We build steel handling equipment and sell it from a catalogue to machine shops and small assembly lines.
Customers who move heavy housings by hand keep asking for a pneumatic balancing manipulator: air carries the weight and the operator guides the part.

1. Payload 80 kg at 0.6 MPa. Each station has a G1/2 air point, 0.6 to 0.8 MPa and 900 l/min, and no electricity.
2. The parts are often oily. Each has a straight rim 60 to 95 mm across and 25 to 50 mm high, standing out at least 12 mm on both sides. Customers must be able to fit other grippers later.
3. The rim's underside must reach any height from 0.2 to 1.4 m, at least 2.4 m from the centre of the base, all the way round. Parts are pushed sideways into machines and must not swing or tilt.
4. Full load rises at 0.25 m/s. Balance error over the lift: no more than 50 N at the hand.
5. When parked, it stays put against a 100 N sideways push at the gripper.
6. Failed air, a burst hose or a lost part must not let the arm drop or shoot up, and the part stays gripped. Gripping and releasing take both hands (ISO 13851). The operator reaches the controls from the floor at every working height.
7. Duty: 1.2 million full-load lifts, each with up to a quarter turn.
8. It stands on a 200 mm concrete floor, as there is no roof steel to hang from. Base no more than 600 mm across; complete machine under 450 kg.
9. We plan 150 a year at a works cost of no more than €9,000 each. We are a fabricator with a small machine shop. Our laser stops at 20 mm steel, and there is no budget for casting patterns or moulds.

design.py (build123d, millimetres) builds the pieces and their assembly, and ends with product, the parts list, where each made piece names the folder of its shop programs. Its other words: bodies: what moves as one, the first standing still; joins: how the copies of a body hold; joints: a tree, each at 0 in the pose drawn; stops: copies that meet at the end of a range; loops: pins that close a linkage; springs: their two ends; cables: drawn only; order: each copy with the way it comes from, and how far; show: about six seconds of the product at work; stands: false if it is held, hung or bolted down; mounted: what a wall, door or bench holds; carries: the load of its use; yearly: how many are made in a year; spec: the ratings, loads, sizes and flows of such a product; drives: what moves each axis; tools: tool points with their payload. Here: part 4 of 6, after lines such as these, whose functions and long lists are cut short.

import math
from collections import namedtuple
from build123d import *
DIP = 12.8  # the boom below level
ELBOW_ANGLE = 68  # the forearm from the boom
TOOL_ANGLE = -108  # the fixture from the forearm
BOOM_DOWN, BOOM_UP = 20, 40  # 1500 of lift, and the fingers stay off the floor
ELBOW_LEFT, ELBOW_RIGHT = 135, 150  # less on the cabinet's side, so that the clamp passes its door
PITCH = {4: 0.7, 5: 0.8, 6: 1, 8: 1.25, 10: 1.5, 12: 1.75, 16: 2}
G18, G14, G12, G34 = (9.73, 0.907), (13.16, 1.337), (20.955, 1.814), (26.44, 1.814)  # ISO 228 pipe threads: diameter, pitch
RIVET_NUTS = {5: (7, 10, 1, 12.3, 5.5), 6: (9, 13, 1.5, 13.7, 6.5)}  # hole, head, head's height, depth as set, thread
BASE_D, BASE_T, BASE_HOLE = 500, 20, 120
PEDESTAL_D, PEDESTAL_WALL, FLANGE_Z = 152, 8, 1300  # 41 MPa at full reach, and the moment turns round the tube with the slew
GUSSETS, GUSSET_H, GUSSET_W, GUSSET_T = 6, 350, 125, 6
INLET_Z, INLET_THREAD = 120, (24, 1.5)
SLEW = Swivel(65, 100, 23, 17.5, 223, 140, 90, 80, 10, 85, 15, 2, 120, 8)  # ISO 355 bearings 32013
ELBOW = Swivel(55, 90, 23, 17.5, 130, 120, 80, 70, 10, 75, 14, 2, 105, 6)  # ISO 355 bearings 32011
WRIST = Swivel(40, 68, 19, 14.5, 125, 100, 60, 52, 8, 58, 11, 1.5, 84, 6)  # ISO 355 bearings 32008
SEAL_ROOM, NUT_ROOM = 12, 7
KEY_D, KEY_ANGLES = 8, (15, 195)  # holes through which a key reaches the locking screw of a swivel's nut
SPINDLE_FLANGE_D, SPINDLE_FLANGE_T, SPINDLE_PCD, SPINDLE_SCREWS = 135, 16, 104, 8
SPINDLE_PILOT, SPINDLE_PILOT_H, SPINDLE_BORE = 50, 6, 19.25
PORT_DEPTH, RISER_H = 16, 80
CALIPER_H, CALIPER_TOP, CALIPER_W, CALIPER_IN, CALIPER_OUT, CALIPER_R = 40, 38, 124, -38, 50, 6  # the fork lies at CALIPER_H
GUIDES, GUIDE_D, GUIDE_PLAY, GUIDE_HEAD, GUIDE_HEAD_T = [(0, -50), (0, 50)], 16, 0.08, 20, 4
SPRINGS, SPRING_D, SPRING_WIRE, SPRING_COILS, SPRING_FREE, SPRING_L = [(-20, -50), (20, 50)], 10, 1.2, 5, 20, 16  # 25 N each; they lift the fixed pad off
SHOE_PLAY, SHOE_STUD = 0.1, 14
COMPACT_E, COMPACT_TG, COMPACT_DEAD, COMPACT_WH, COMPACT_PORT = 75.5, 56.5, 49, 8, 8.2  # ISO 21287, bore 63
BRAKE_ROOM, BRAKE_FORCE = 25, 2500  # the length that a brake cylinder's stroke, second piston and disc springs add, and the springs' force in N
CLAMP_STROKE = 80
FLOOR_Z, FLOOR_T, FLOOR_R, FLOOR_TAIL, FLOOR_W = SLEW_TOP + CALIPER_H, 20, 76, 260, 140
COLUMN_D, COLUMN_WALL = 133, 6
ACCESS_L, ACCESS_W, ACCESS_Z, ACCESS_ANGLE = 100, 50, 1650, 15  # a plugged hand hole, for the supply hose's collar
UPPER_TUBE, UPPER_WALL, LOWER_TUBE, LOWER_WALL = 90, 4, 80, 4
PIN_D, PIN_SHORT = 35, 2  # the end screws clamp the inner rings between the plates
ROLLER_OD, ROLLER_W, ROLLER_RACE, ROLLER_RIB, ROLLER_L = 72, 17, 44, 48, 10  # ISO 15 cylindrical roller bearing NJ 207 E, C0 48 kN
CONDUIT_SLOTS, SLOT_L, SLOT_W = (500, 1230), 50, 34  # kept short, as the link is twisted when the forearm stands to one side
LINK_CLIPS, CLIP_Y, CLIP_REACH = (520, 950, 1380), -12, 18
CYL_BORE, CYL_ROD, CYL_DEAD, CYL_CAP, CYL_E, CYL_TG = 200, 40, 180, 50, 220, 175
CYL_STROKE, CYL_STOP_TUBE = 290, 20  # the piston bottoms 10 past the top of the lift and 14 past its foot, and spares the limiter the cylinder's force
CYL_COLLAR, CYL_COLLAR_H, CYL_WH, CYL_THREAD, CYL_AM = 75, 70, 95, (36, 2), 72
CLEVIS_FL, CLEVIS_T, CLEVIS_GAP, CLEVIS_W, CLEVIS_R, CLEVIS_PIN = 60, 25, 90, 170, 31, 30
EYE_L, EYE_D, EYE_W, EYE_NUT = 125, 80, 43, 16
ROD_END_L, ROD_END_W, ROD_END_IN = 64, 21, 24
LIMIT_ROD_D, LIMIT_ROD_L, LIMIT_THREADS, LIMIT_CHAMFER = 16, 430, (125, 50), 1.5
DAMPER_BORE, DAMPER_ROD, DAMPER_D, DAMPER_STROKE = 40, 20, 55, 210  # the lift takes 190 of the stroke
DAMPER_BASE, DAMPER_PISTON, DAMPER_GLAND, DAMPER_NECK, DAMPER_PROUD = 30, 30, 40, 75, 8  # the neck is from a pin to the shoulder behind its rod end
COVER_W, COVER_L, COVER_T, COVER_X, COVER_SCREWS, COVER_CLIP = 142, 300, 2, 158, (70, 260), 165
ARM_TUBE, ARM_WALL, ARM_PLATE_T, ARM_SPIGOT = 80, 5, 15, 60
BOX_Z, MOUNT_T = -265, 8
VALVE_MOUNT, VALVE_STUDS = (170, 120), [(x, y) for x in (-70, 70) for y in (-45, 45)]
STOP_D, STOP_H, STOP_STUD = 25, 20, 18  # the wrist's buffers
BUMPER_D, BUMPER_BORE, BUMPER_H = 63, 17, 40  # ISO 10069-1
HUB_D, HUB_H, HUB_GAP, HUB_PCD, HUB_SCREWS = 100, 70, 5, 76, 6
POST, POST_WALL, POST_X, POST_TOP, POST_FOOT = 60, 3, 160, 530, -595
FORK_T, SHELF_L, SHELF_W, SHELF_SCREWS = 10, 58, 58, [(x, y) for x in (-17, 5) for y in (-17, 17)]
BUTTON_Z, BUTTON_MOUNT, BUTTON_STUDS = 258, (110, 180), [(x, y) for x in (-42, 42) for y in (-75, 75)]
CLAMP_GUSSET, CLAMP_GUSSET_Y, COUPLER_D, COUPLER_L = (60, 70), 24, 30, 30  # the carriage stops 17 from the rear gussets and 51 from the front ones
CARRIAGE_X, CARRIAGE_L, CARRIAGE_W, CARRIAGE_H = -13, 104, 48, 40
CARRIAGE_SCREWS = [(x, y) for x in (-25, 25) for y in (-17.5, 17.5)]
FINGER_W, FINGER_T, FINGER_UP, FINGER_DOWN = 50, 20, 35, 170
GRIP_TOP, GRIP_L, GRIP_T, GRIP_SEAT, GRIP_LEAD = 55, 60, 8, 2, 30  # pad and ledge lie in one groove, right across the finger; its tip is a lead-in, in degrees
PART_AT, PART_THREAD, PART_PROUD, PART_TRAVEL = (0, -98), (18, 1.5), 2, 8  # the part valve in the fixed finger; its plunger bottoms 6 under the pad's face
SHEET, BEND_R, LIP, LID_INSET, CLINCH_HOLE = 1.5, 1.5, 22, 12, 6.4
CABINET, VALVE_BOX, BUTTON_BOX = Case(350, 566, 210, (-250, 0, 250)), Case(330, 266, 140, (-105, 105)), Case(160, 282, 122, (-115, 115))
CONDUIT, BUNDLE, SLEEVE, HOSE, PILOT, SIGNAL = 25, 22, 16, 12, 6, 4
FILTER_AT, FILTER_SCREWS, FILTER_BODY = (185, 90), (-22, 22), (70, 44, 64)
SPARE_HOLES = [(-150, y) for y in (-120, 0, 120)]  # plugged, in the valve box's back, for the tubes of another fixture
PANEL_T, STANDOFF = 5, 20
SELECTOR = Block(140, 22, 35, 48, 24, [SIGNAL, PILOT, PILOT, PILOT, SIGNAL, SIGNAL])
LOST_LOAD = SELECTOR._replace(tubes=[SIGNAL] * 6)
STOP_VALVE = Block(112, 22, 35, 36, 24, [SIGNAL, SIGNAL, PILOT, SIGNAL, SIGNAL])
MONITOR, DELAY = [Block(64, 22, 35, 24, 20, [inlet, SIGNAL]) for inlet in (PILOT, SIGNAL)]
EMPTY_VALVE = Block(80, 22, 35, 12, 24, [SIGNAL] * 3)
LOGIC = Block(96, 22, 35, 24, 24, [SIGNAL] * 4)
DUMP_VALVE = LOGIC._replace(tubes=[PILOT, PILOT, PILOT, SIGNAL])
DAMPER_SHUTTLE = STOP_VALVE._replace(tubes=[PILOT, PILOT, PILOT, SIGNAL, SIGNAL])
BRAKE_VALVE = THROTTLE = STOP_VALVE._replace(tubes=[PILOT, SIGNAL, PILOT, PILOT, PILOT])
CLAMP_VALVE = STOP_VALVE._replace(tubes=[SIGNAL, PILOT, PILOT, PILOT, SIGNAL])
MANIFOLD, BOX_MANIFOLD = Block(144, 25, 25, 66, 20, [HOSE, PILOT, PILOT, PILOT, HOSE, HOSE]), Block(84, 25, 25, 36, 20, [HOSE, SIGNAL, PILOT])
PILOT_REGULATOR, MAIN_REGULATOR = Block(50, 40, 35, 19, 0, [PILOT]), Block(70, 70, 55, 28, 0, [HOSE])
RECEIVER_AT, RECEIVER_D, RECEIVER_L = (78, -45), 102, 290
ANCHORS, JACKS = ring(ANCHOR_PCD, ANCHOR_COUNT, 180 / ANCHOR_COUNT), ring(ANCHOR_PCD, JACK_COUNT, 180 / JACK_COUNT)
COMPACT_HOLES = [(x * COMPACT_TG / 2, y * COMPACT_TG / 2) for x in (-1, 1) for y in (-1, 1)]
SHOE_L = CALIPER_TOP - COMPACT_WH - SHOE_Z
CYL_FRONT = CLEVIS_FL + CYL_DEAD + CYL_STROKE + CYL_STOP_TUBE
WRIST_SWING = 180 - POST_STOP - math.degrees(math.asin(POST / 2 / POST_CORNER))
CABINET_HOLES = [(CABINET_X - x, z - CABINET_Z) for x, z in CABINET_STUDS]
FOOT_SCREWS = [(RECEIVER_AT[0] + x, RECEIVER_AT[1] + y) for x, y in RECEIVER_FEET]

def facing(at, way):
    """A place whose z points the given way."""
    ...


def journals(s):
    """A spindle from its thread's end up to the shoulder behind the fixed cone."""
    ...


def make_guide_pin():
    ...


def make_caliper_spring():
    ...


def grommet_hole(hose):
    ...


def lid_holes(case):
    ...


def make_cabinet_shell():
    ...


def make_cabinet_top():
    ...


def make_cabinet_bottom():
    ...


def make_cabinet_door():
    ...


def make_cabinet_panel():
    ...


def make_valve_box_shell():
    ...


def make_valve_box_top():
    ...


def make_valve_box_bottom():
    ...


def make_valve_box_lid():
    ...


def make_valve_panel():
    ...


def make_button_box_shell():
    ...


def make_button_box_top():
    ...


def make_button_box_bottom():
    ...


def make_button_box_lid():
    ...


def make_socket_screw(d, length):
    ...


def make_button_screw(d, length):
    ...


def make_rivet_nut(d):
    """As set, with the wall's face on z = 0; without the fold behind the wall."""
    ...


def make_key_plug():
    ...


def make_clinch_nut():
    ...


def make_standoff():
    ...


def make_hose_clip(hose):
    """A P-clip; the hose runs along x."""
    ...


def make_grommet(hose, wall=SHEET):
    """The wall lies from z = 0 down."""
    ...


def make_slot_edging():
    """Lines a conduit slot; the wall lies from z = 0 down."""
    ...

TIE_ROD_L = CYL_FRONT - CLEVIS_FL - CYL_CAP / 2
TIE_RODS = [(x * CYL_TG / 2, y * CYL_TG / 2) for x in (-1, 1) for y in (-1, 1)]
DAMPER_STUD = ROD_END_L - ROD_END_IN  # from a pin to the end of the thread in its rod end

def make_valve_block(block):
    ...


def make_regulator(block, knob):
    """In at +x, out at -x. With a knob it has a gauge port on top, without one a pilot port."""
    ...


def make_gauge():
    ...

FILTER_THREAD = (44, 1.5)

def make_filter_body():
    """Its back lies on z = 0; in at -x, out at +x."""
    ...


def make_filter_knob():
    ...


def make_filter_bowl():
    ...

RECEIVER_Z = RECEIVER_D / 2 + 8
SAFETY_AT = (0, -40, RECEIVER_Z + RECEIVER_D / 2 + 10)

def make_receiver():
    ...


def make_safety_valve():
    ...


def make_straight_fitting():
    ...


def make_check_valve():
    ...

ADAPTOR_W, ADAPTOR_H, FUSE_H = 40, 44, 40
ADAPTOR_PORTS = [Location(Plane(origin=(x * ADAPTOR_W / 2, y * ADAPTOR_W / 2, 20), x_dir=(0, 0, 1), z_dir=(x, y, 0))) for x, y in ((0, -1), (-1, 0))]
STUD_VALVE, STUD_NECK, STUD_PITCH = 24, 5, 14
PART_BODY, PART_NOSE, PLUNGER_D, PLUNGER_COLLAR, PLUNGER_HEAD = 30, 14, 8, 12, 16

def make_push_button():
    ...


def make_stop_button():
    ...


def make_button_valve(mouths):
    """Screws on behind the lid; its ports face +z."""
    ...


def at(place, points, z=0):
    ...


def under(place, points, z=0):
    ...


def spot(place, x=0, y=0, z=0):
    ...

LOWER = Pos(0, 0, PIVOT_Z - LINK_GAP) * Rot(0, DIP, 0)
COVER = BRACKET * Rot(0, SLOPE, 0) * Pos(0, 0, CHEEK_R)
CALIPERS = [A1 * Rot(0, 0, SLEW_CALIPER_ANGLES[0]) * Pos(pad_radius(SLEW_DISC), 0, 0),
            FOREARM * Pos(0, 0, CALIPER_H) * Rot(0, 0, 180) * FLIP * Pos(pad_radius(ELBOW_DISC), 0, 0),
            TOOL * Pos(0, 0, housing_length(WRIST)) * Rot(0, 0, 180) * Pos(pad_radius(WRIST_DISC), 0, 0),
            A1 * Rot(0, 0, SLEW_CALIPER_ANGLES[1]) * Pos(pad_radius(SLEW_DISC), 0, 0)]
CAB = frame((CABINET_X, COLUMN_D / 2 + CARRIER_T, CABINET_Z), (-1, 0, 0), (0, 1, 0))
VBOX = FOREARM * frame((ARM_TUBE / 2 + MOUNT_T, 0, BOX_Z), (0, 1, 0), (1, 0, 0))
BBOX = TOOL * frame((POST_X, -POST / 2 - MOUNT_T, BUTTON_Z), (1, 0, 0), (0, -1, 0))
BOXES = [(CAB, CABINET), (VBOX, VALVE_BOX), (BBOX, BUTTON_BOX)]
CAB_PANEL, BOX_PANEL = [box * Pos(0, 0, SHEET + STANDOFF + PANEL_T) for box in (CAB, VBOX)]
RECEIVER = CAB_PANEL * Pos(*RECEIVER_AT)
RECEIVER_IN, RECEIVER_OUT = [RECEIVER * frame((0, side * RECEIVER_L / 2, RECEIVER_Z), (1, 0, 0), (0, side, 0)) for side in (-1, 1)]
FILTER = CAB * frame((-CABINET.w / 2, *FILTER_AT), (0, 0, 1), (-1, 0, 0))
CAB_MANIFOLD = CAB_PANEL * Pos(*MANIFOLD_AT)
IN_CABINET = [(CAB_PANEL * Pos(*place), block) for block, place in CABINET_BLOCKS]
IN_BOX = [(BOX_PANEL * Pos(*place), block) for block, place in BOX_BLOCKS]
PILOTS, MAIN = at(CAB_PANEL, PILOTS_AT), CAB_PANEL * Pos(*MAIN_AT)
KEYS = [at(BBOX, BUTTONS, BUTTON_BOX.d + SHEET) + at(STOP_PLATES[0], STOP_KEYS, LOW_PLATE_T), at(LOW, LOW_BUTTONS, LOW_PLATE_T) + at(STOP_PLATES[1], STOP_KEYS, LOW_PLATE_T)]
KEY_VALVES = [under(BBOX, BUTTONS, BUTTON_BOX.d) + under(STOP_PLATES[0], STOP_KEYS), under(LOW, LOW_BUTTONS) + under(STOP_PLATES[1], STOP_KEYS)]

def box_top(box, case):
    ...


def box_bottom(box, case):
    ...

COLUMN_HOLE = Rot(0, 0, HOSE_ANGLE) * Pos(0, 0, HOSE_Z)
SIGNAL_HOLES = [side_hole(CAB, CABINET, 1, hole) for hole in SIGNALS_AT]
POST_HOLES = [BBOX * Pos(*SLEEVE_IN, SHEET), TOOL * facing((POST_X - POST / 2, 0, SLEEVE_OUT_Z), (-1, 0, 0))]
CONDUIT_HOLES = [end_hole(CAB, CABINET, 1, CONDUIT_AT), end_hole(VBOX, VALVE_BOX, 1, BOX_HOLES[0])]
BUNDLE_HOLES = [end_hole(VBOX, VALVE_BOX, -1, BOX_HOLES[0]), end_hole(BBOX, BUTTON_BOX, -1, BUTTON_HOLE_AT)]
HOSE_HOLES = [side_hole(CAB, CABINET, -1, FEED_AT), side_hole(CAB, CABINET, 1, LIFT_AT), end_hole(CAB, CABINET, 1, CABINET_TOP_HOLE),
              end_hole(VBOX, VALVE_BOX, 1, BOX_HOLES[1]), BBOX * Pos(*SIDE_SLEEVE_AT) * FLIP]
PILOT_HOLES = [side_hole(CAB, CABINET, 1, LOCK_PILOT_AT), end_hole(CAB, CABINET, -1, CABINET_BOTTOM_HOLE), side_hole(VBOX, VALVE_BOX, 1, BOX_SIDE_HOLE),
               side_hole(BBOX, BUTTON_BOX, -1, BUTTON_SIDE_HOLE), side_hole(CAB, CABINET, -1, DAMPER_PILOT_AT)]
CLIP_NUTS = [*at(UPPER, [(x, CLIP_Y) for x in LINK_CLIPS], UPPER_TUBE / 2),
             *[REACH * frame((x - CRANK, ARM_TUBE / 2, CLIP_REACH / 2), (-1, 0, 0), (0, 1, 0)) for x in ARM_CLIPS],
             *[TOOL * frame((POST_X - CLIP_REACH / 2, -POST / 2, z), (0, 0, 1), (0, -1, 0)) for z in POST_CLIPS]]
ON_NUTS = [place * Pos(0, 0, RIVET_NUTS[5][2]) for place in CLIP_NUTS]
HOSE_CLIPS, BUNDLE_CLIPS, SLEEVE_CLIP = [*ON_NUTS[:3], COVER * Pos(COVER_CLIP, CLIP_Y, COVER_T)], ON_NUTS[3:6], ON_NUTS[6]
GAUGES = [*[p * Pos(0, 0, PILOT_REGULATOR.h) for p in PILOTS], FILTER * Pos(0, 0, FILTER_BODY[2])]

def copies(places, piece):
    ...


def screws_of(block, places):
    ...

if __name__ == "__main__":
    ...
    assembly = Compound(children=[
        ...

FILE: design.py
        *copies([p for c in CALIPERS for p in at(c, GUIDES)], make_guide_pin()),  # Guide pin
        *copies([p for c in CALIPERS for p in at(c, SPRINGS, CALIPER_H - SPRING_L)], make_caliper_spring()),  # Caliper spring
        *copies([p for c in (CALIPERS[0], CALIPERS[3]) for p in at(c, GUIDES, CALIPER_H + FLOOR_T)], make_socket_screw(10, 35)),  # Slew caliper screw
        *copies(at(CALIPERS[1], GUIDES, CALIPER_H + ARM_PLATE_T), make_socket_screw(10, 30)),  # Elbow caliper screw
        *copies(at(CALIPERS[2], GUIDES, CALIPER_H + FORK_T), make_socket_screw(10, 25)),  # Wrist caliper screw

        CAB * make_cabinet_shell(),  # Cabinet shell-1
        box_top(CAB, CABINET) * make_cabinet_top(),  # Cabinet top-1
        box_bottom(CAB, CABINET) * make_cabinet_bottom(),  # Cabinet bottom-1
        CAB * Pos(0, 0, CABINET.d) * make_cabinet_door(),  # Cabinet door-1
        CAB_PANEL * Pos(0, 0, -PANEL_T) * make_cabinet_panel(),  # Cabinet panel-1
        VBOX * make_valve_box_shell(),  # Valve box shell-1
        box_top(VBOX, VALVE_BOX) * make_valve_box_top(),  # Valve box top-1
        box_bottom(VBOX, VALVE_BOX) * make_valve_box_bottom(),  # Valve box bottom-1
        VBOX * Pos(0, 0, VALVE_BOX.d) * make_valve_box_lid(),  # Valve box lid-1
        *copies(under(VBOX, SPARE_HOLES), make_key_plug()),  # Blanking plug
        BOX_PANEL * Pos(0, 0, -PANEL_T) * make_valve_panel(),  # Valve panel-1
        BBOX * make_button_box_shell(),  # Button box shell-1
        box_top(BBOX, BUTTON_BOX) * make_button_box_top(),  # Button box top-1
        box_bottom(BBOX, BUTTON_BOX) * make_button_box_bottom(),  # Button box bottom-1
        BBOX * Pos(0, 0, BUTTON_BOX.d) * make_button_box_lid(),  # Button box lid-1
        *copies([p for box, case in BOXES for p in under(box, lid_holes(case), case.d - SHEET)] + under(COVER, [(COVER_CLIP, CLIP_Y)]), make_clinch_nut()),  # Clinch nut
        *copies([p for box, case in BOXES for p in at(box, lid_holes(case), case.d + SHEET)], make_button_screw(5, 8)),  # Lid screw
        *copies(at(CAB, CABINET_HOLES, SHEET) + at(VBOX, VALVE_STUDS, SHEET), make_standoff()),  # Standoff
        *copies(at(CAB_PANEL, CABINET_HOLES) + at(BOX_PANEL, VALVE_STUDS), make_socket_screw(8, 16)),  # Panel screw
        *copies(at(BBOX, BUTTON_STUDS, SHEET), make_socket_screw(8, 10)),  # Box screw
        RECEIVER * make_receiver(),  # Receiver-1
        *copies(at(CAB_PANEL, FOOT_SCREWS, 3), make_socket_screw(4, 8)),  # Receiver screw
        RECEIVER_OUT * make_straight_fitting(),  # Straight fitting-1
        RECEIVER * Pos(SAFETY_AT) * make_safety_valve(),  # Safety valve-1
        RECEIVER_IN * make_check_valve(),  # Check valve-1
        *copies(PILOTS, make_regulator(PILOT_REGULATOR, knob=True)),  # Pilot regulator
        MAIN * make_regulator(MAIN_REGULATOR, knob=False),  # Main regulator-1
        *copies(screws_of(MAIN_REGULATOR, [MAIN]), make_socket_screw(4, 60)),  # Main regulator screw
        IN_CABINET[0][0] * make_valve_block(SELECTOR),  # Selector valve-1
        IN_CABINET[1][0] * make_valve_block(STOP_VALVE),  # Stop valve-1
        IN_CABINET[2][0] * make_valve_block(MONITOR),  # Supply monitor-1
        IN_CABINET[3][0] * make_valve_block(DELAY),  # Delay valve-1
        IN_CABINET[4][0] * make_valve_block(LOST_LOAD),  # Lost-load valve-1
        IN_CABINET[5][0] * make_valve_block(EMPTY_VALVE),  # Empty valve-1
        IN_CABINET[6][0] * make_valve_block(DAMPER_SHUTTLE),  # Damper shuttle-1
        CAB_MANIFOLD * make_valve_block(MANIFOLD),  # Cabinet manifold-1
        IN_BOX[0][0] * make_valve_block(LOGIC),  # Interlock valve-1
        IN_BOX[1][0] * make_valve_block(BRAKE_VALVE),  # Brake valve-1
        IN_BOX[2][0] * make_valve_block(CLAMP_VALVE),  # Clamp valve-1
        IN_BOX[3][0] * make_valve_block(DUMP_VALVE),  # Dump valve-1
        IN_BOX[4][0] * make_valve_block(LOGIC),  # Clamp shuttle-1
        *copies([place for place, _ in IN_BOX[5:7]], make_valve_block(LOGIC)),  # Two-hand valve
        IN_BOX[7][0] * make_valve_block(BOX_MANIFOLD),  # Box manifold-1
        *copies(screws_of(PILOT_REGULATOR, PILOTS) + [p for place, block in IN_CABINET + IN_BOX[:7] for p in screws_of(block, [place])], make_socket_screw(4, 40)),  # Valve screw
        *copies(screws_of(MANIFOLD, [CAB_MANIFOLD]) + screws_of(BOX_MANIFOLD, [IN_BOX[7][0]]), make_socket_screw(4, 30)),  # Manifold screw
        *copies(GAUGES, make_gauge()),  # Gauge
        FILTER * make_filter_body(),  # Filter regulator-1
        FILTER * facing((0, FILTER_BODY[1] / 2, FILTER_BODY[2] / 2), (0, 1, 0)) * make_filter_knob(),  # Filter knob-1
        FILTER * facing((0, -FILTER_BODY[1] / 2, FILTER_BODY[2] / 2), (0, -1, 0)) * make_filter_bowl(),  # Filter bowl-1
        *copies(under(FILTER, [(x, 0) for x in FILTER_SCREWS], -SHEET), make_socket_screw(6, 12)),  # Filter screw
        *copies([key for keys in KEYS for key in keys[:5]], make_push_button()),  # Push button
        *copies([valve for valves in KEY_VALVES for valve in valves[:5]], make_button_valve(4)),  # Button valve
        *copies([keys[5] for keys in KEYS], make_stop_button()),  # Stop button
        *copies([valves[5] for valves in KEY_VALVES], make_button_valve(3)),  # End valve
        *copies(CONDUIT_HOLES, make_grommet(CONDUIT)),  # Conduit grommet
        *copies(BUNDLE_HOLES, make_grommet(BUNDLE)),  # Bundle grommet
        *copies(HOSE_HOLES, make_grommet(HOSE)),  # Hose grommet
        *copies(PILOT_HOLES, make_grommet(PILOT)),  # Pilot grommet
        *copies(SIGNAL_HOLES, make_grommet(SIGNAL)),  # Signal grommet
        POST_HOLES[0] * make_grommet(HOSE, SHEET + MOUNT_T + POST_WALL),  # Post bush-1
        POST_HOLES[1] * make_grommet(HOSE, POST_WALL),  # Post grommet-1
        COLUMN_HOLE * facing((COLUMN_D / 2, 0, 0), (1, 0, 0)) * make_grommet(HOSE, COLUMN_WALL + 1),  # Column grommet-1
        *copies(under(LOWER, [(x, 0) for x in CONDUIT_SLOTS], -LOWER_TUBE / 2), make_slot_edging()),  # Slot edging
        *copies(HOSE_CLIPS, make_hose_clip(HOSE)),  # Hose clip
        *copies(BUNDLE_CLIPS, make_hose_clip(BUNDLE)),  # Bundle clip
        SLEEVE_CLIP * make_hose_clip(SLEEVE),  # Sleeve clip-1
        *copies(CLIP_NUTS, make_rivet_nut(5)),  # Clip nut
        *copies([c * Pos(0, 0, 2) for c in ON_NUTS], make_button_screw(5, 16)),  # Clip screw
        HOSE_CLIPS[3] * Pos(0, 0, 2) * make_button_screw(5, 8),  # Cover clip screw-1
    ])


# The product

BLUE, YELLOW, RED, ZINC = "#0a3cb4 paint", "#e2c400 paint", "#c01822 paint", "zinc steel"
S235, S355, ALLOY, DC01 = "mild steel S235", "structural steel S355", "alloy steel 42CrMo4", "steel DC01"
ALU, ALU_SHEET = "aluminium 6061-T6", "aluminium 5052-H32"


def made(material, finish, *names, **more):
    return {name: {"folder": name.lower().replace(" ", "_"), "material": material, "finish": finish, **more} for name in names}


def standard(size, *names, finish=ZINC):
    return {name: {"bought": size, "finish": finish} for name in names}


def unit(what, material, finish, grams, *threads, **more):
    return {"bought": what, "material": material, "finish": finish, "grams": grams, **({"threads": list(threads)} if threads else {}), **more}


def thread(male, size, start, end):
    """size is a metric coarse diameter, or (diameter, pitch); an end is a point, or a height on the z axis."""
    d, pitch = size if isinstance(size, tuple) else (size, PITCH[size])
    return {"male": male, "d": d, "pitch": pitch, **{key: list(p) if isinstance(p, tuple) else [0, 0, p] for key, p in (("from", start), ("to", end))}}


def spindle_thread(s):
    return thread(True, (s.bore, s.pitch), journals(s)[0][1], -SEAL_ROOM - s.span - 2)


def swivel_parts(name, s, bearing, grams, lock_nut):
    what = f"taper roller bearing {bearing}, {s.bore} x {s.od} x {s.width}"
    return {
        f"{name} cup": unit(what, "bearing steel 100Cr6", "ground steel", round(0.33 * grams)),
        f"{name} cone": unit(what, "bearing steel 100Cr6", "ground steel", round(0.67 * grams)),
        f"{name} seal": unit(f"radial lip seal DIN 3760 A {s.seal} x {s.od} x {s.seal_w}, NBR", "rubber NBR", "black rubber", round(0.7 * s.seal)),
        f"{name} nut": unit(
            f"slotted lock nut {lock_nut} with locking screw, M{s.bore} x {s.pitch}", "steel", "blackened steel", round(0.4 * grams),
            thread(False, (s.bore, s.pitch), 0, s.nut_h),
        ),
    }


def compact_parts(name, stroke, grams, what):
    length = COMPACT_DEAD + stroke
    ports = [thread(False, G18, (COMPACT_E / 2, 0, z), (COMPACT_E / 2 - 7.5, 0, z)) for z in (COMPACT_PORT, length - COMPACT_PORT)]
    fixing = [thread(False, 8, (x, y, 0), (x, y, 16)) for x, y in COMPACT_HOLES] if name == "Clamp" else []
    return {f"{name} cylinder": unit(what, "aluminium", "aluminium", grams, *ports, *fixing),
            f"{name} rod": unit(what, "stainless steel", "stainless steel", 130 + 2 * stroke, thread(False, 10, length + COMPACT_WH, length + COMPACT_WH - 16))}


def rivet_nut(d, grams):
    *_, depth, thread_l = RIVET_NUTS[d]
    return unit(f"rivet nut M{d}, flat head, for a wall of 3 to 5.5", "steel", ZINC, grams, thread(False, d, thread_l - depth, -depth))


def stud_valve(what, grams, *threads):
    return unit(f"{what}, G1/8, 10 bar", "aluminium", "aluminium", grams, thread(True, G18, 0, -6), *threads)


def in_line(height):
    return thread(True, G34, 0, -14), thread(False, G34, height, height - PORT_DEPTH)


def cap_port(z):
    return thread(False, G34, (0, CYL_E / 2, z), (0, CYL_E / 2 - PORT_DEPTH, z))


BALANCER = f"ISO 15552 low-friction air cylinder {CYL_BORE} x {CYL_STROKE}, stop tube {CYL_STOP_TUBE}, tie rods, 10 bar"
ROLLER_BEARING = f"cylindrical roller bearing NJ 207 E, {PIN_D} x {ROLLER_OD} x {ROLLER_W}, packed with grease"
PLUNGER_VALVE = f"3/2 plunger valve, normally shut, spring return, opens at 1 of its {PART_TRAVEL} mm of travel, M18 x 1.5 nose, 4 mm tube, 10 bar"
ROD_END = "rod end ISO 12240-4 series K, M16 inside, bore 16, 28.5 kN"
BRAKE_CYLINDER = (
    f"hydraulic brake cylinder {DAMPER_BORE}/{DAMPER_ROD} x {DAMPER_STROKE}, twin tube, M16 ends: velocity fuses for 45 mm/s both ways with a bleed of 1 mm/s, "
    "relief at 20 kN, stop valve shut by a spring and opened by air or by hand, 6 mm tube"
)
PIECES = {
    **made(S235, BLUE, "Base plate", threads=[thread(False, 16, (x, y, 0), (x, y, BASE_T)) for x, y in JACKS]),
    **made(S235, BLUE, "Base gusset"),
    **made(S355, BLUE, "Pedestal flange"),
    **made(S355, BLUE, "Pedestal tube", threads=[thread(False, INLET_THREAD, (0, PEDESTAL_D / 2, INLET_Z - BASE_T), (0, PEDESTAL_D / 2 - PEDESTAL_WALL, INLET_Z - BASE_T))]),
    **made(S355, YELLOW, "Slew housing", "Slew flange", "Head floor", "Head column", "Head top", "Head rib", "Upright", "Cylinder lug", "Lug boss", "Cabinet carrier",
           "Upper tube", "Lower tube", "Link boss", "Tail plate", "Limiter boss", "Bracket cheek", "Bracket sole", "Bracket web", "Bracket nose", "Elbow housing", "Stop peg",
           "Forearm plate", "Drop tube", "Knee plate", "Slant tube", "Reach tube", "Valve box mount", "Wrist housing", "Damper foot", "Damper lug"),
    **made(ALLOY, YELLOW, "Slew spindle", threads=[spindle_thread(SLEW), thread(False, G12, CALIPER_H + SPINDLE_PILOT_H, CALIPER_H + SPINDLE_PILOT_H - PORT_DEPTH),
                                                   thread(False, G12, journals(SLEW)[0][1], journals(SLEW)[0][1] + PORT_DEPTH)]),
    **made(S355, YELLOW, "Elbow spindle", threads=[spindle_thread(ELBOW)]),
    **made(ALLOY, YELLOW, "Tool shaft", threads=[spindle_thread(WRIST)]),
    **made(ALLOY, "blackened steel", "Head pin", "Bracket pin", "Tail pin"),
    **made("steel C45", "blackened steel", "Limiter rod", threads=[thread(True, 16, 0, -LIMIT_THREADS[0]), thread(True, 16, -LIMIT_ROD_L, LIMIT_THREADS[1] - LIMIT_ROD_L)]),
    **made("steel C45", ZINC, "Brake shoe", threads=[thread(True, 10, SHOE_L + 3, SHOE_L + SHOE_STUD)]),
    **made("steel C45", ZINC, "Limiter block", "Finger ledge"),
    **made(S235, ZINC, "Slew cap", "Spacer sleeve", "Pivot washer", "Tail spacer"),
    **made(S355, ZINC, "Keeper plate", "Caliper anvil"),
    **made(S355, "blackened steel", "Pin cap", "Slew spacer", "Elbow spacer", "Wrist spacer"),
    **made(DC01, ZINC, "Caliper shim", "Fork shim"),
    **made("stainless steel 420", "stainless steel", "Slew disc", "Elbow disc", "Wrist disc", "Guide pin"),
    **made("stainless steel 304", "stainless steel", "Caliper spring"),
    **made(ALU_SHEET, "aluminium", "Elbow cap", "Cabinet panel", "Valve panel"),
    **made(ALU, "anodised aluminium", "Caliper body"),
    **made("aluminium 7075-T6", "anodised aluminium", "Finger", threads=[thread(False, PART_THREAD, (*PART_AT, 0), (*PART_AT, FINGER_T - GRIP_SEAT))]),
    **made("aluminium 7075-T6", "anodised aluminium", "Jaw slide"),
    **made("rubber NBR", "#c8b83c rubber", "Grip pad"),
    **made(S235, RED, "Tool hub", "Hub arm", "Hub brace", "Post", "Post cap", "Fork shelf", "Wrist fork", "Button box mount", "Handle bar", "Handle", "Button plate", "Stop plate", "Beam rib"),
    **made(S355, RED, "Clamp beam", "Cylinder plate", "Jaw plate", "Clamp gusset"),
    **made(DC01, YELLOW, "Bracket cover", "Cabinet shell", "Cabinet top", "Cabinet bottom", "Cabinet door"),
    **made(ALU_SHEET, YELLOW, "Valve box shell", "Valve box top", "Valve box bottom", "Valve box lid"),
    **made(ALU_SHEET, RED, "Button box shell", "Button box top", "Button box bottom", "Button box lid"),

    **standard("ISO7089 M16", "Anchor washer", "Buffer washer", "Damper washer"), **standard("ISO4032 M16", "Anchor nut", "Buffer nut", "Damper nut"),
    **standard("ISO4035 M16", "Jack nut", "Limiter lock nut", "Damper lock nut"),
    **standard("ISO4017 M16x40", "Jack screw"), **standard("ISO4017 M12x60", "Flange bolt"), **standard("ISO7089 M12", "Flange washer"), **standard("ISO7040 M12", "Flange nut"),
    **standard("ISO7380 M8x16", "Slew disc screw"), **standard("ISO7380 M6x12", "Disc screw"), **standard("ISO7380 M5x16", "Clip screw"), **standard("ISO7380 M5x12", "Cap screw"),
    **standard("ISO7380 M5x8", "Lid screw", "Cover clip screw"), **standard("ISO7380 M4x8", "Cover screw"),
    **standard("ISO7380 M10x25", "Pin screw", "Anvil screw", finish="blackened steel"),
    **standard("ISO4762 M16x50", "Limiter screw", finish="blackened steel"), **standard("ISO4762 M16x40", "Clevis screw"), **standard("ISO4762 M12x35", "Spindle screw"),
    **standard("ISO4762 M16x60", "Damper screw", finish="blackened steel"), **standard("ISO4762 M10x25", "Fork screw", finish="blackened steel"),
    **standard("ISO4762 M10x35", "Slew caliper screw", "Clamp rod screw"), **standard("ISO4762 M10x30", "Elbow caliper screw"), **standard("ISO4762 M10x25", "Wrist caliper screw"),
    **standard("ISO4762 M8x80", "Hub screw"), **standard("ISO4762 M8x25", "Finger screw", "Clamp cylinder screw"), **standard("ISO4762 M8x16", "Panel screw"), **standard("ISO4762 M8x10", "Box screw"),
    **standard("ISO4762 M6x90", "Brake cylinder screw", finish="blackened steel"), **standard("ISO4762 M6x20", "Rail screw"), **standard("ISO4762 M6x25", "Carriage screw", "Ledge screw"), **standard("ISO4762 M6x12", "Filter screw"),
    **standard("ISO4762 M4x60", "Main regulator screw"), **standard("ISO4762 M4x40", "Valve screw", "Throttle screw"),
    **standard("ISO4762 M4x30", "Manifold screw"), **standard("ISO4762 M4x8", "Receiver screw"), **standard("ISO2338 6x24", "Hub dowel", finish="ground steel"), **standard("CLINCH M5", "Clinch nut"),
    # An anchor goes on 125 into the floor; only its end is drawn and weighed
    "Anchor": unit("chemical anchor stud M16", "steel", ZINC, 70, thread(True, 16, 0, BASE_T + 26)),
    "Trunnion screw": unit("shoulder screw ISO 7379 10 x 20, M8", "steel", "blackened steel", 27, thread(True, 8, -20, -33)),
    "Standoff": unit("hexagon standoff M8 x 20, male and female", "steel", ZINC, 22, thread(True, 8, 0, -10), thread(False, 8, STANDOFF, STANDOFF - 14)),
    "Grease nipple": unit("grease nipple DIN 71412 A, M6", "steel", ZINC, 3, thread(True, 6, 0, -5)),
    "Bore clip": unit("bore circlip DIN 472 72 x 2.5", "spring steel", "blackened steel", 18, flexible=True),
    "Pin clip": unit("shaft circlip DIN 471 30 x 1.5", "spring steel", "blackened steel", 3, flexible=True),
    **{f"{name} clip": unit(f"P-clip {hose}, rubber lined", "steel", ZINC, grams) for name, hose, grams in (("Hose", HOSE, 9), ("Sleeve", SLEEVE, 11), ("Bundle", BUNDLE, 14))},
    **{f"{name} grommet": unit(f"rubber grommet {hose} x {grommet_hole(hose)} for 1.5 sheet", "rubber", "black rubber", hose // 3) for name, hose in (("Conduit", CONDUIT), ("Bundle", BUNDLE), ("Hose", HOSE), ("Pilot", PILOT), ("Signal", SIGNAL))},
    **{name: unit(f"rubber grommet {HOSE} x {grommet_hole(HOSE)} for a {wall:g} wall", "rubber", "black rubber", 3) for name, wall in (("Column grommet", COLUMN_WALL + 1), ("Post bush", SHEET + MOUNT_T + POST_WALL), ("Post grommet", POST_WALL))},
    "Slot edging": unit("rubber edge trim for a 4 wall, 140 long", "rubber", "black rubber", 6),
    "Access plug": unit(f"oval rubber blanking plug for a hole of {ACCESS_L} x {ACCESS_W}", "rubber", "black rubber", 25),
    **{name: unit(f"rubber blanking plug for a hole of {KEY_D}", "rubber", "black rubber", 0.6) for name in ("Key plug", "Blanking plug")},
    "Clip nut": rivet_nut(5, 2), "Stop nut": rivet_nut(6, 5),
    "Stop buffer": unit("buffer 25 x 20 with M6 x 18 stud, polyurethane 90 Shore A", "rubber", "black rubber", 22, thread(True, 6, 0, -STOP_STUD)),
    "Lift buffer": unit("elastomer spring 40 x 15.5 x 40, polyurethane 90 Shore A", "rubber", "black rubber", 50),
    "Elbow buffer": unit(f"elastomer spring {BUMPER_D} x {BUMPER_BORE} x {BUMPER_H}, polyurethane 80 Shore A", "rubber", "black rubber", 140),
    "Brake pad": unit("friction pad 30 x 4.8, moulded, asbestos-free", "bakelite", "#4a4038 plastic", 7),
    **swivel_parts("Slew", SLEW, 32013, 630, "KMK 13"), **swivel_parts("Elbow", ELBOW, 32011, 560, "KMK 11"), **swivel_parts("Wrist", WRIST, 32008, 280, "KMK 8"),
    "Link bearing outer": unit(ROLLER_BEARING, "bearing steel 100Cr6", "ground steel", 220),
    "Link bearing inner": unit(ROLLER_BEARING, "bearing steel 100Cr6", "ground steel", 85),
    "Lug bush": unit("wrapped bush 30 x 34 x 30, PTFE lined", "bronze", "bronze", 45),
    "Rail": unit("profile rail and carriage 25, long, 200 long, 33 kN", "bearing steel", "ground steel", 640),
    "Carriage": unit("profile rail and carriage 25, long, 200 long, 33 kN", "bearing steel", "ground steel", 690, *[thread(False, 6, (x, y, CARRIAGE_H), (x, y, CARRIAGE_H - 8)) for x, y in CARRIAGE_SCREWS]),
    **{f"{name} eye": unit(ROD_END, "steel", ZINC, 157, thread(False, 16, -ROD_END_L, 28 - ROD_END_L)) for name in ("Limiter", "Damper")},
    **{f"{name} ball": unit(ROD_END, "bearing steel", "chrome", 53) for name in ("Limiter", "Damper")},
    "Damper body": unit(BRAKE_CYLINDER, "steel", YELLOW, 2800, thread(True, 16, DAMPER_STUD, DAMPER_NECK)),
    "Damper rod": unit(BRAKE_CYLINDER, "chromed steel C45", "chrome", 950, thread(True, 16, -DAMPER_STUD, -DAMPER_NECK)),
    "Cylinder eye": unit("rod end ISO 8139 M36 x 2, bore 35", "steel", ZINC, 1200, thread(False, CYL_THREAD, -EYE_L, CYL_AM - EYE_NUT + 4 - EYE_L)),
    "Cylinder eye ball": unit("rod end ISO 8139 M36 x 2, bore 35", "bearing steel", "chrome", 400),
    "Rod nut": unit("piston rod nut M36 x 2", "steel", ZINC, 170, thread(False, CYL_THREAD, 0, EYE_NUT - 2)),
    "Cylinder barrel": unit(BALANCER, "aluminium", "#aaa468 paint", 3300),
    "Cylinder rear cap": unit(BALANCER, "aluminium", "black paint", 3700, cap_port(CLEVIS_FL + CYL_CAP / 2), *[thread(False, 16, (x, y, CLEVIS_FL), (x, y, CLEVIS_FL + CYL_CAP)) for x, y in TIE_RODS]),
    "Cylinder front cap": unit(BALANCER, "aluminium", "black paint", 4100, cap_port(CYL_FRONT - CYL_CAP / 2), *[thread(False, 16, (x, y, CYL_FRONT), (x, y, CYL_FRONT - CYL_CAP)) for x, y in TIE_RODS]),
    "Cylinder tie rod": unit(BALANCER, "steel", ZINC, 720, thread(True, 16, 0, CYL_CAP / 2), thread(True, 16, TIE_ROD_L - CYL_CAP, TIE_ROD_L)),
    "Piston rod": unit(BALANCER, "chromed steel C45", "chrome", 8400, thread(True, CYL_THREAD, 0, CYL_AM)),
    "Clevis": unit(f"rear clevis ISO 15552 MP2 for bore {CYL_BORE}", "aluminium", "black paint", 3500),
    "Clevis pin": unit(f"clevis pin ISO 15552 AA4 for bore {CYL_BORE}, 30 x 182", "steel", ZINC, 990),
    **compact_parts("Brake", BRAKE_ROOM, 1200, f"spring brake cylinder, tandem 63 on the ISO 21287 face: applied by disc springs with {BRAKE_FORCE} N, released by 5 bar, stroke 5"),
    **compact_parts("Clamp", CLAMP_STROKE, 1240, "compact air cylinder ISO 21287 63 x 80, double-acting"),
    "Rod coupler": unit("floating joint M10, male and female, for 1 mm of offset and 5 degrees, 5 kN", "steel", ZINC, 120, thread(True, 10, 0, -12), thread(False, 10, COUPLER_L, COUPLER_L - 18)),
    "Inlet connector": unit("bulkhead push-in connector G1/2 female, 12 mm tube, M24 x 1.5", "brass", "nickel", 110, thread(True, INLET_THREAD, 0, -22), thread(False, G12, 18, 6)),
    "Inlet valve": unit("venting compressed-air ball valve G1/2, bore 10, with T handle, 15 bar", "brass", "nickel", 95, thread(True, G12, 0, -10.5), thread(False, G12, 37.5, 26.5)),
    "Inlet handle": unit("venting compressed-air ball valve G1/2, bore 10, with T handle, 15 bar", "aluminium", "red paint", 8),
    "Union rotor": unit("rotary union G1/2 to 12 mm tube, one passage, 10 bar", "stainless steel", "stainless steel", 90, thread(True, G12, 0, 12)),
    "Union body": unit("rotary union G1/2 to 12 mm tube, one passage, 10 bar", "brass", "brass", 380),
    "Straight fitting": unit("push-in fitting G1/2, 12 mm tube, 10 bar", "brass", "nickel", 45, thread(True, G12, 0, -10)),
    "Long fitting": unit("extended push-in fitting G1/2, 12 mm tube, 10 bar", "brass", "nickel", 160, thread(True, G12, 0, -10)),
    "Check valve": unit("check valve G1/2, 12 mm tube, 10 bar", "brass", "nickel", 70, thread(True, G12, 0, -10)),
    "Elbow fitting": unit("push-in elbow G1/8, 6 mm tube, swivelling, 10 bar", "brass", "nickel", 13, thread(True, G18, 0, -6)),
    "Tee fitting": unit("push-in tee G1/8, two 6 mm tubes, swivelling, 10 bar", "brass", "nickel", 17, thread(True, G18, 0, -6)),
    "Brake breather": unit("sintered silencer G1/8", "bronze", "bronze", 8, thread(True, G18, 0, -5)),
    "Cylinder silencer": unit("sintered silencer G3/4", "bronze", "bronze", 90, thread(True, G34, 0, -14)),
    "Lift lock valve": unit("pilot-operated lock valve G3/4, 12 mm tube, 10 bar", "aluminium", "aluminium", 260, thread(True, G34, 0, -14)),
    "Speed fuse": unit("excess-flow valve G3/4, shuts at 1200 l/min either way, 10 bar", "aluminium", "aluminium", 130, *in_line(FUSE_H)),
    "Port adaptor": unit("adaptor G3/4, male and female, with two G1/8 side ports, 10 bar", "aluminium", "aluminium", 160, *in_line(ADAPTOR_H),
                         *[thread(False, G18, tuple(spot(side)), tuple(spot(side, z=-7.5))) for side in ADAPTOR_PORTS]),
    "Lowering valve": stud_valve("air-piloted bleed valve with throttle, adjustable shut-off pressure and hand override, with a tee at its pilot, 4 mm tube", 60),
    "Set-down valve": stud_valve("3/2 pressure sensing valve, open under an adjustable pressure, 4 mm tube", 55),
    "Floor valve": unit("3/2 magnetic proximity valve, normally open, shut over 14 mm of the magnet's travel, with a clip for a 16 tie rod, 4 mm tube, 10 bar", "aluminium", "aluminium", 80),
    "Clamp lock valve": stud_valve("pilot-operated check valve with hand override and a gauge port, 6 mm tube", 60, thread(False, G18, STUD_NECK + STUD_VALVE, STUD_NECK + STUD_VALVE - 7.5)),
    "Grip valve": stud_valve("3/2 pressure sensing valve, open over an adjustable pressure, 4 mm tube", 55),
    "Clamp throttle": unit("twin one-way flow control valve, metering in, with a 4 mm branch at one outlet, 6 mm tube, 10 bar", "aluminium", "aluminium", 180),
    "Part valve": unit(PLUNGER_VALVE, "aluminium", "aluminium", 75, thread(True, PART_THREAD, 0, PART_NOSE)),
    "Part plunger": unit(PLUNGER_VALVE, "stainless steel", "stainless steel", 20),
    "Receiver": unit("air receiver 2 litres, G1/2, 16 bar", "stainless steel", "stainless steel", 1700, thread(False, G14, SAFETY_AT, (*SAFETY_AT[:2], SAFETY_AT[2] - 12)),
                     *[thread(False, G12, (0, side * RECEIVER_L / 2, RECEIVER_Z), (0, side * (RECEIVER_L / 2 - PORT_DEPTH), RECEIVER_Z)) for side in (-1, 1)]),
    "Safety valve": unit("safety relief valve G1/4, set to 9 bar", "brass", "brass", 45, thread(True, G14, 0, -9)),
    "Pilot regulator": unit("precision regulator 0.1 to 8 bar, 6 mm tube", "aluminium", "aluminium", 200, thread(False, G18, PILOT_REGULATOR.h, PILOT_REGULATOR.h - 8)),
    "Main regulator": unit("air-piloted relieving precision regulator, 12 mm tube, 4000 l/min", "aluminium", "aluminium", 700),
    "Selector valve": unit("3/2 selector valve with two air pilots, one dominant, detented, with a flow control and a tee at its outlet, 6 mm tube, 10 bar", "aluminium", "aluminium", 230),
    "Stop valve": unit("air-piloted 3/2 valve, normally open, with tees at its inlet and pilot, 4 and 6 mm tube, 10 bar", "aluminium", "aluminium", 180),
    "Supply monitor": unit("3/2 pressure sequence valve, adjustable, 10 bar", "aluminium", "aluminium", 120),
    "Delay valve": unit("3/2 time delay valve, normally shut, 0.25 to 5 s, 4 mm tube, 10 bar", "aluminium", "aluminium", 120),
    "Lost-load valve": unit("air-piloted 3/2 valve, normally open, with a piped exhaust and tees at inlet and exhaust, 4 mm tube, 10 bar", "aluminium", "aluminium", 210),
    "Empty valve": unit("3/2 pressure sensing valve, open under an adjustable pressure, 4 mm tube, 10 bar", "aluminium", "aluminium", 130),
    "Damper shuttle": unit("shuttle valve with a tee at each inlet, 4 and 6 mm tube, 10 bar", "aluminium", "aluminium", 150),
    "Clamp shuttle": unit("shuttle valve with a tee at one inlet, 4 mm tube, 10 bar", "aluminium", "aluminium", 120),
    "Two-hand valve": unit("two-hand control block ISO 13851 type III A, 0.5 s, with a tee at one inlet, 4 mm tube, 10 bar", "aluminium", "aluminium", 160),
    "Dump valve": unit("air-piloted 3/2 valve, normally shut, with a twin outlet, 6 mm tube, 10 bar", "aluminium", "aluminium", 160),
    "Interlock valve": unit("air-piloted 3/2 valve, normally open, with a tee at its pilot, 4 mm tube, 10 bar", "aluminium", "aluminium", 160),
    "Brake valve": unit("3/2 flip-flop valve, thrown by each pilot pulse and shut by a spring when its supply fails, with a triple outlet, 6 mm tube, 10 bar", "aluminium", "aluminium", 180),
    "Clamp valve": unit("5/3 valve with two air pilots, spring-centred, both outlets vented in the middle, 6 mm tube, 10 bar", "aluminium", "aluminium", 190),
    "Cabinet manifold": unit("push-in manifold, three 12 mm and three 6 mm ports", "aluminium", "aluminium", 195),
    "Box manifold": unit("push-in manifold, with ports for 12, 6 and 4 mm tube", "aluminium", "aluminium", 115),
    "Gauge": unit("pressure gauge 40, 10 bar, back entry G1/8", "steel", "stainless steel", 60, thread(True, G18, 0, -7)),
    "Filter regulator": unit("filter regulator, 12 mm tube, 5 micron, 10 bar", "aluminium", "aluminium", 450, thread(False, G18, FILTER_BODY[2], FILTER_BODY[2] - 8),
                             *[thread(False, 6, (x, 0, 0), (x, 0, 12)) for x in FILTER_SCREWS],
                             *[thread(False, FILTER_THREAD, *[(0, side * (FILTER_BODY[1] / 2 - deep), FILTER_BODY[2] / 2) for deep in (0, 8)]) for side in (-1, 1)]),
    "Filter knob": unit("filter regulator, 12 mm tube, 5 micron, 10 bar", "acetal (POM)", "black plastic", 90, thread(True, FILTER_THREAD, 0, -8)),
    "Filter bowl": unit("filter regulator, 12 mm tube, 5 micron, 10 bar", "PC", "white plastic", 90, thread(True, FILTER_THREAD, 0, -8)),
    # The buttons and the valves' spools move inside their units and have no joints here
    "Push button": unit("push-button operator 22 mm, flush, spring return", "ABS", "white plastic", 20, thread(True, (22, 1), 0, -14)),
    "Stop button": unit("mushroom operator 22 mm, head 40, latching, turn to release", "ABS", "red plastic", 35, thread(True, (22, 1), 0, -14)),

    "Button valve": unit("3/2 panel valve for a 22 mm operator, normally shut, with a tee at its inlet and a piped exhaust, 4 mm tube", "acetal (POM)", "black plastic", 50, thread(False, (22, 1), 0, 15)),
    "End valve": unit("3/2 panel valve for a 22 mm operator, normally open, with a tee at its outlet, 4 mm tube", "acetal (POM)", "black plastic", 48, thread(False, (22, 1), 0, 15)),
}


def of(name, first, last=None, step=1):
    """Copies by number: of("Pin", 3) is the first three, of("Pin", 2, 4) the second to the fourth."""
    first, last = (1, first) if last is None else (first, last)
    return [f"{name}-{k}" for k in range(first, last + 1, step)]


def one(*names):
    return [name if name[-1].isdigit() else f"{name}-1" for name in names]


def pivot_inside(k):
    """What is clamped on the pin of pivot k."""
    return [*of("Link bearing inner", 2 * k - 1, 2 * k), *of("Pivot washer", 2 * k - 1, 2 * k), f"Spacer sleeve-{k}"]


def pivot_outside(k):
    return [f"Link boss-{k}", *of("Link bearing outer", 2 * k - 1, 2 * k), *of("Bore clip", 2 * k - 1, 2 * k)]


def brake_fitting(k):
    """The first caliper's tee passes the air on to the fourth, which is the slew's second."""
    return f"Elbow fitting-{k - 1}" if k > 1 else "Tee fitting-1"


def caliper(k):
    """What floats on the guide pins."""
    return [
        *[f"{name}-{k}" for name in ("Caliper body", "Caliper anvil", "Caliper shim", "Brake cylinder", "Brake breather")], brake_fitting(k),
        f"Brake pad-{2 * k - 1}", *of("Anvil screw", 2 * k - 1, 2 * k), *of("Brake cylinder screw", 4 * k - 3, 4 * k), *of("Caliper spring", 2 * k - 1, 2 * k),
    ]


SWIVELS, FORKS = ["slew", "elbow", "wrist", "second slew"], ["head", "forearm", "fixture", "head"]  # one for each caliper
BRAKES, FLOATS = [[f"{name} {part}" for name in SWIVELS] for part in ("brake", "caliper")]
BODIES = {
    "pedestal": one("Base plate", "Pedestal tube", "Slew housing"),
    "inlet handle": one("Inlet handle"),
    "head": [
        *one(
            "Head floor", "Head column", "Head top", "Cylinder lug", "Lug boss", "Cabinet carrier", "Slew spindle", "Slew nut", "Union rotor", "Cabinet shell",
            "Cabinet top", "Cabinet bottom", "Cabinet door", "Cabinet panel", "Receiver", "Check valve", "Main regulator", "Selector valve", "Stop valve",
            "Cabinet manifold", "Access plug", "Filter regulator", "Filter knob", "Filter bowl", "Conduit grommet", "Column grommet", "Safety valve",
            "Slew spacer", "Long fitting", "Straight fitting", "Supply monitor", "Delay valve", "Lost-load valve", "Empty valve", "Damper shuttle",
            "Damper foot", "Damper ball", "Damper washer", "Damper screw", "Damper nut", "Pilot grommet-5",
        ),
        *of("Head rib", 4), *of("Upright", 2), *of("Lug bush", 2), *of("Slew cone", 2), *of("Spindle screw", SPINDLE_SCREWS), *of("Signal grommet", 2),
        *of("Head pin", 2), *of("Keeper plate", 2), *of("Pin screw", 4), *pivot_inside(1), *pivot_inside(3), *of("Guide pin", 2), *of("Guide pin", 7, 8), *of("Slew caliper screw", 4),
        *of("Clinch nut", 6), *of("Lid screw", 6), *of("Standoff", 4), *of("Panel screw", 4), *of("Receiver screw", 4), *of("Pilot regulator", 2),
        *of("Main regulator screw", 2), *of("Valve screw", 18), *of("Manifold screw", 2), *of("Gauge", 3), *of("Filter screw", 2), *of("Hose grommet", 3),
        *of("Pilot grommet", 2),
    ],
    "upper link": [
        *one("Upper tube", "Tail pin", "Cylinder eye ball"), *pivot_outside(1), *pivot_outside(2), *of("Tail plate", 2), *of("Tail spacer", 2),
        *of("Pin cap", 5, 6), *of("Pin screw", 9, 10), *of("Hose clip", 3), *of("Clip nut", 3), *of("Clip screw", 3),
    ],
    "lower link": [
        *one("Lower tube", "Limiter boss", "Limiter screw", "Limiter ball", "Damper lug", "Damper ball-2", "Damper washer-2", "Damper screw-2", "Damper nut-2"),
        *pivot_outside(3), *pivot_outside(4), *of("Slot edging", 2),
    ],
    "cylinder": [
        *one("Cylinder barrel", "Cylinder rear cap", "Cylinder front cap", "Clevis", "Clevis pin", "Lift lock valve", "Cylinder silencer"),
        *one("Port adaptor", "Lowering valve", "Set-down valve", "Floor valve", "Speed fuse"), *of("Cylinder tie rod", 4), *of("Clevis screw", 4), *of("Pin clip", 2),
    ],
    "piston": one("Piston rod", "Rod nut", "Cylinder eye"),
    "limiter block": ["Limiter block-1", *of("Trunnion screw", 2)],
    "limiter rod": [*one("Limiter rod", "Limiter eye"), *of("Lift buffer", 2), *of("Buffer washer", 2), *of("Buffer nut", 2), *of("Limiter lock nut", 3)],
    "damper": one("Damper body", "Damper eye", "Damper lock nut"),
    "damper rod": one("Damper rod", "Damper eye-2", "Damper lock nut-2"),
    "bracket": [
        *one(
            "Bracket sole", "Bracket web", "Bracket nose", "Bracket cover", "Elbow housing", "Elbow seal", "Elbow disc", "Elbow cap",
            "Grease nipple-2", "Hose clip-4", "Cover clip screw", "Clinch nut-15",
        ),
        *of("Bracket cheek", 2), *of("Key plug", 2), *of("Cover screw", 4), *of("Bracket pin", 2), *of("Pin cap", 4), *of("Pin screw", 5, 8), *pivot_inside(2),
        *pivot_inside(4), *of("Elbow cup", 2), *of("Disc screw", 6), *of("Cap screw", 4, 6),
    ],
    "forearm": [
        *one(
            "Forearm plate", "Drop tube", "Slant tube", "Reach tube", "Valve box mount", "Wrist housing", "Wrist seal", "Wrist disc", "Elbow spindle",
            "Elbow nut", "Grease nipple-3", "Valve box shell", "Valve box top", "Valve box bottom", "Valve box lid", "Valve panel", "Interlock valve",
            "Brake valve", "Clamp valve", "Box manifold", "Conduit grommet-2", "Bundle grommet", "Hose grommet-4", "Pilot grommet-3", "Stop peg", "Elbow buffer",
            "Elbow spacer", "Dump valve", "Clamp shuttle",
        ),
        *of("Knee plate", 2), *of("Elbow cone", 2), *of("Wrist cup", 2), *of("Disc screw", 7, 12), *of("Stop nut", 2), *of("Stop buffer", 2), *of("Key plug", 3, 4),
        *of("Guide pin", 3, 4), *of("Elbow caliper screw", 2), *of("Clinch nut", 7, 10), *of("Lid screw", 7, 10), *of("Standoff", 5, 8), *of("Panel screw", 5, 8),
        *of("Blanking plug", 3), *of("Two-hand valve", 2), *of("Valve screw", 19, 32), *of("Manifold screw", 3, 4), *of("Bundle clip", 2), *of("Clip nut", 4, 5), *of("Clip screw", 4, 5),
    ],
    "fixture": [
        *one(
            "Tool shaft", "Wrist nut", "Wrist spacer", "Hub dowel", "Tool hub", "Hub arm", "Hub brace", "Post", "Post cap", "Fork shelf", "Wrist fork", "Button box mount",
            "Clamp beam", "Cylinder plate", "Jaw plate", "Rail", "Clamp cylinder", "Finger-2", "Clamp lock valve", "Button box shell",
            "Button box top", "Button box bottom", "Button box lid", "Bundle grommet-2", "Pilot grommet-4", "Hose grommet-5", "Sleeve clip", "Bundle clip-3",
            "Grip valve", "Clamp throttle", "Part valve", "Button plate", "Post bush", "Post grommet", "Elbow fitting-4", "Fork shim", "Grip pad-2", "Finger ledge-2",
        ),
        *of("Wrist cone", 2), *of("Hub screw", HUB_SCREWS), *of("Fork screw", 4), *of("Handle bar", 2), *of("Handle", 3), *of("Beam rib", 2),
        *of("Clamp gusset", 4), *of("Rail screw", 4), *of("Clamp cylinder screw", 4), *of("Ledge screw", 5, 8), *of("Finger screw", 5, 8), *of("Throttle screw", 2),
        *of("Guide pin", 5, 6), *of("Wrist caliper screw", 2), *of("Clinch nut", 11, 14), *of("Lid screw", 11, 14), *of("Box screw", 4), *of("Push button", 10),
        *of("Button valve", 10), *of("Stop plate", 2), *of("Stop button", 2), *of("End valve", 2), *of("Clip nut", 6, 7), *of("Clip screw", 6, 7),
    ],
    "jaw": [
        *one("Carriage", "Jaw slide", "Clamp rod", "Rod coupler", "Finger", "Clamp rod screw", "Grip pad", "Finger ledge"), *of("Carriage screw", 4),
        *of("Finger screw", 4), *of("Ledge screw", 4),
    ],
    "plunger": one("Part plunger"),
    **{name: caliper(k) for k, name in enumerate(FLOATS, 1)},
    **{name: [f"Brake rod-{k}", f"Brake shoe-{k}", f"Brake pad-{2 * k}"] for k, name in enumerate(BRAKES, 1)},
}


def joined(how, piece, *others):
    return [[*one(piece), other, how] for other in one(*others)]


# Every screw that carries load or sits on a moving link goes in with medium threadlocker. The welds are MAG fillets, but for the boxes' TIG corner seams,
#   the forearm's tube ends, which are bevelled and welded right through, and the links' top and bottom walls, whose square ends leave a groove at the boss that the weld fills.
#   The pedestal tube is bevelled and welded right through to its flange, and that weld's toe is ground (EN 1993-1-9 class 71: 3.7 million quarter turns at full load and reach).
#   No bead or bevel is drawn
JOINS = [
    *joined("weld", "Pedestal tube", "Base plate", "Pedestal flange", *of("Base gusset", GUSSETS)), *joined("weld", "Base plate", *of("Base gusset", GUSSETS)),
    *joined("weld", "Slew housing", "Slew flange"),
    *joined("weld", "Head column", "Head floor", "Head top", "Cylinder lug", "Cabinet carrier", "Damper foot", *of("Head rib", 4)),
    *joined("weld", "Head top", *of("Head rib", 4), *of("Upright", 2)),
    *joined("weld", "Cylinder lug", "Head floor", "Lug boss"), *joined("press", "Lug boss", *of("Lug bush", 2)),
    *joined("weld", "Upper tube", *of("Link boss", 2), *of("Tail plate", 2)), *joined("weld", "Link boss", *of("Tail plate", 2)),
    *joined("weld", "Lower tube", *of("Link boss", 3, 4), "Limiter boss", "Damper lug"), *joined("clamp", "Floor valve", "Cylinder tie rod-2"),
    *[j for k in range(1, 5) for j in joined("press", f"Link boss-{k}", *of("Link bearing outer", 2 * k - 1, 2 * k))],
    *[j for cheek in of("Bracket cheek", 2) for j in joined("weld", cheek, "Bracket sole", "Bracket web", "Bracket nose", "Elbow housing")],
    *joined("weld", "Bracket sole", "Elbow housing", "Bracket web", "Bracket nose"),
    *joined("weld", "Forearm plate", "Elbow spindle", "Drop tube", "Stop peg"), *joined("weld", "Drop tube", "Knee plate", "Valve box mount"),
    *joined("weld", "Slant tube", *of("Knee plate", 2)), *joined("weld", "Reach tube", "Knee plate-2", "Wrist housing"),
    *joined("weld", "Hub arm", "Tool hub", "Hub brace"),
    *joined("weld", "Post", "Hub arm", "Hub brace", "Post cap", "Fork shelf", "Button box mount", "Clamp beam", *of("Handle bar", 2), *of("Beam rib", 2)),
    *joined("weld", "Post", "Handle-3", "Button plate", *of("Stop plate", 2)),
    *joined("weld", "Clamp beam", "Cylinder plate", "Jaw plate", *of("Beam rib", 2), *of("Clamp gusset", 4)),
    *joined("weld", "Cylinder plate", *of("Clamp gusset", 2)), *joined("weld", "Jaw plate", *of("Clamp gusset", 3, 4)),
    *[j for bar in of("Handle bar", 2) for j in joined("weld", bar, *of("Handle", 2))],
    *[j for box in ("Cabinet", "Valve box", "Button box") for j in joined("weld", f"{box} shell", f"{box} top", f"{box} bottom")],
    *joined("press", "Cabinet shell", *of("Clinch nut", 6)), *joined("press", "Valve box shell", *of("Clinch nut", 7, 10)),
    *joined("press", "Button box shell", *of("Clinch nut", 11, 14)),
    *[j for name in ("Slew", "Elbow", "Wrist") for j in joined("press", f"{name} housing", *of(f"{name} cup", 2), f"{name} seal")],
    *joined("press", "Elbow housing", *of("Key plug", 2)), *joined("press", "Wrist housing", *of("Key plug", 3, 4)),
    *joined("press", "Bracket cover", "Clinch nut-15"), *joined("snap", "Clevis pin", *of("Pin clip", 2)), *joined("press", "Tool hub", "Hub dowel"),
    *joined("press", "Limiter rod", *of("Lift buffer", 2)), *joined("press", "Stop peg", "Elbow buffer"),
    *[j for k in (1, 2, 3, 4) for j in joined("glue", f"Caliper anvil-{k}", f"Brake pad-{2 * k - 1}") + joined("glue", f"Brake shoe-{k}", f"Brake pad-{2 * k}")],
    *[j for k in (1, 2) for j in joined("glue", f"Finger-{k}", f"Grip pad-{k}")],
    *joined("crimp", "Upper tube", *of("Clip nut", 3)), *joined("crimp", "Reach tube", *of("Clip nut", 4, 5), *of("Stop nut", 2)),
    *joined("crimp", "Post", *of("Clip nut", 6, 7)),
    *joined("press", "Head column", "Access plug"), *joined("press", "Valve box shell", *of("Blanking plug", 3)),
]

X, Y, Z = [1, 0, 0], [0, 1, 0], [0, 0, 1]
RAISE = [0, -1, 0]  # about this axis the boom's tip rises
LIFT = [round(DIP - BOOM_DOWN, 1), round(DIP + BOOM_UP, 1)]
ELBOW_RANGE = [-ELBOW_RIGHT - ELBOW_ANGLE, ELBOW_LEFT - ELBOW_ANGLE]
WRIST_RANGE = [round(-WRIST_SWING - TOOL_ANGLE, 1), round(WRIST_SWING - TOOL_ANGLE, 1)]


def joint(name, kind, on, moves, place, axis, **more):
    return {"name": name, "type": kind, "on": on, "moves": moves, "at": spot(place), "axis": axis, **more}
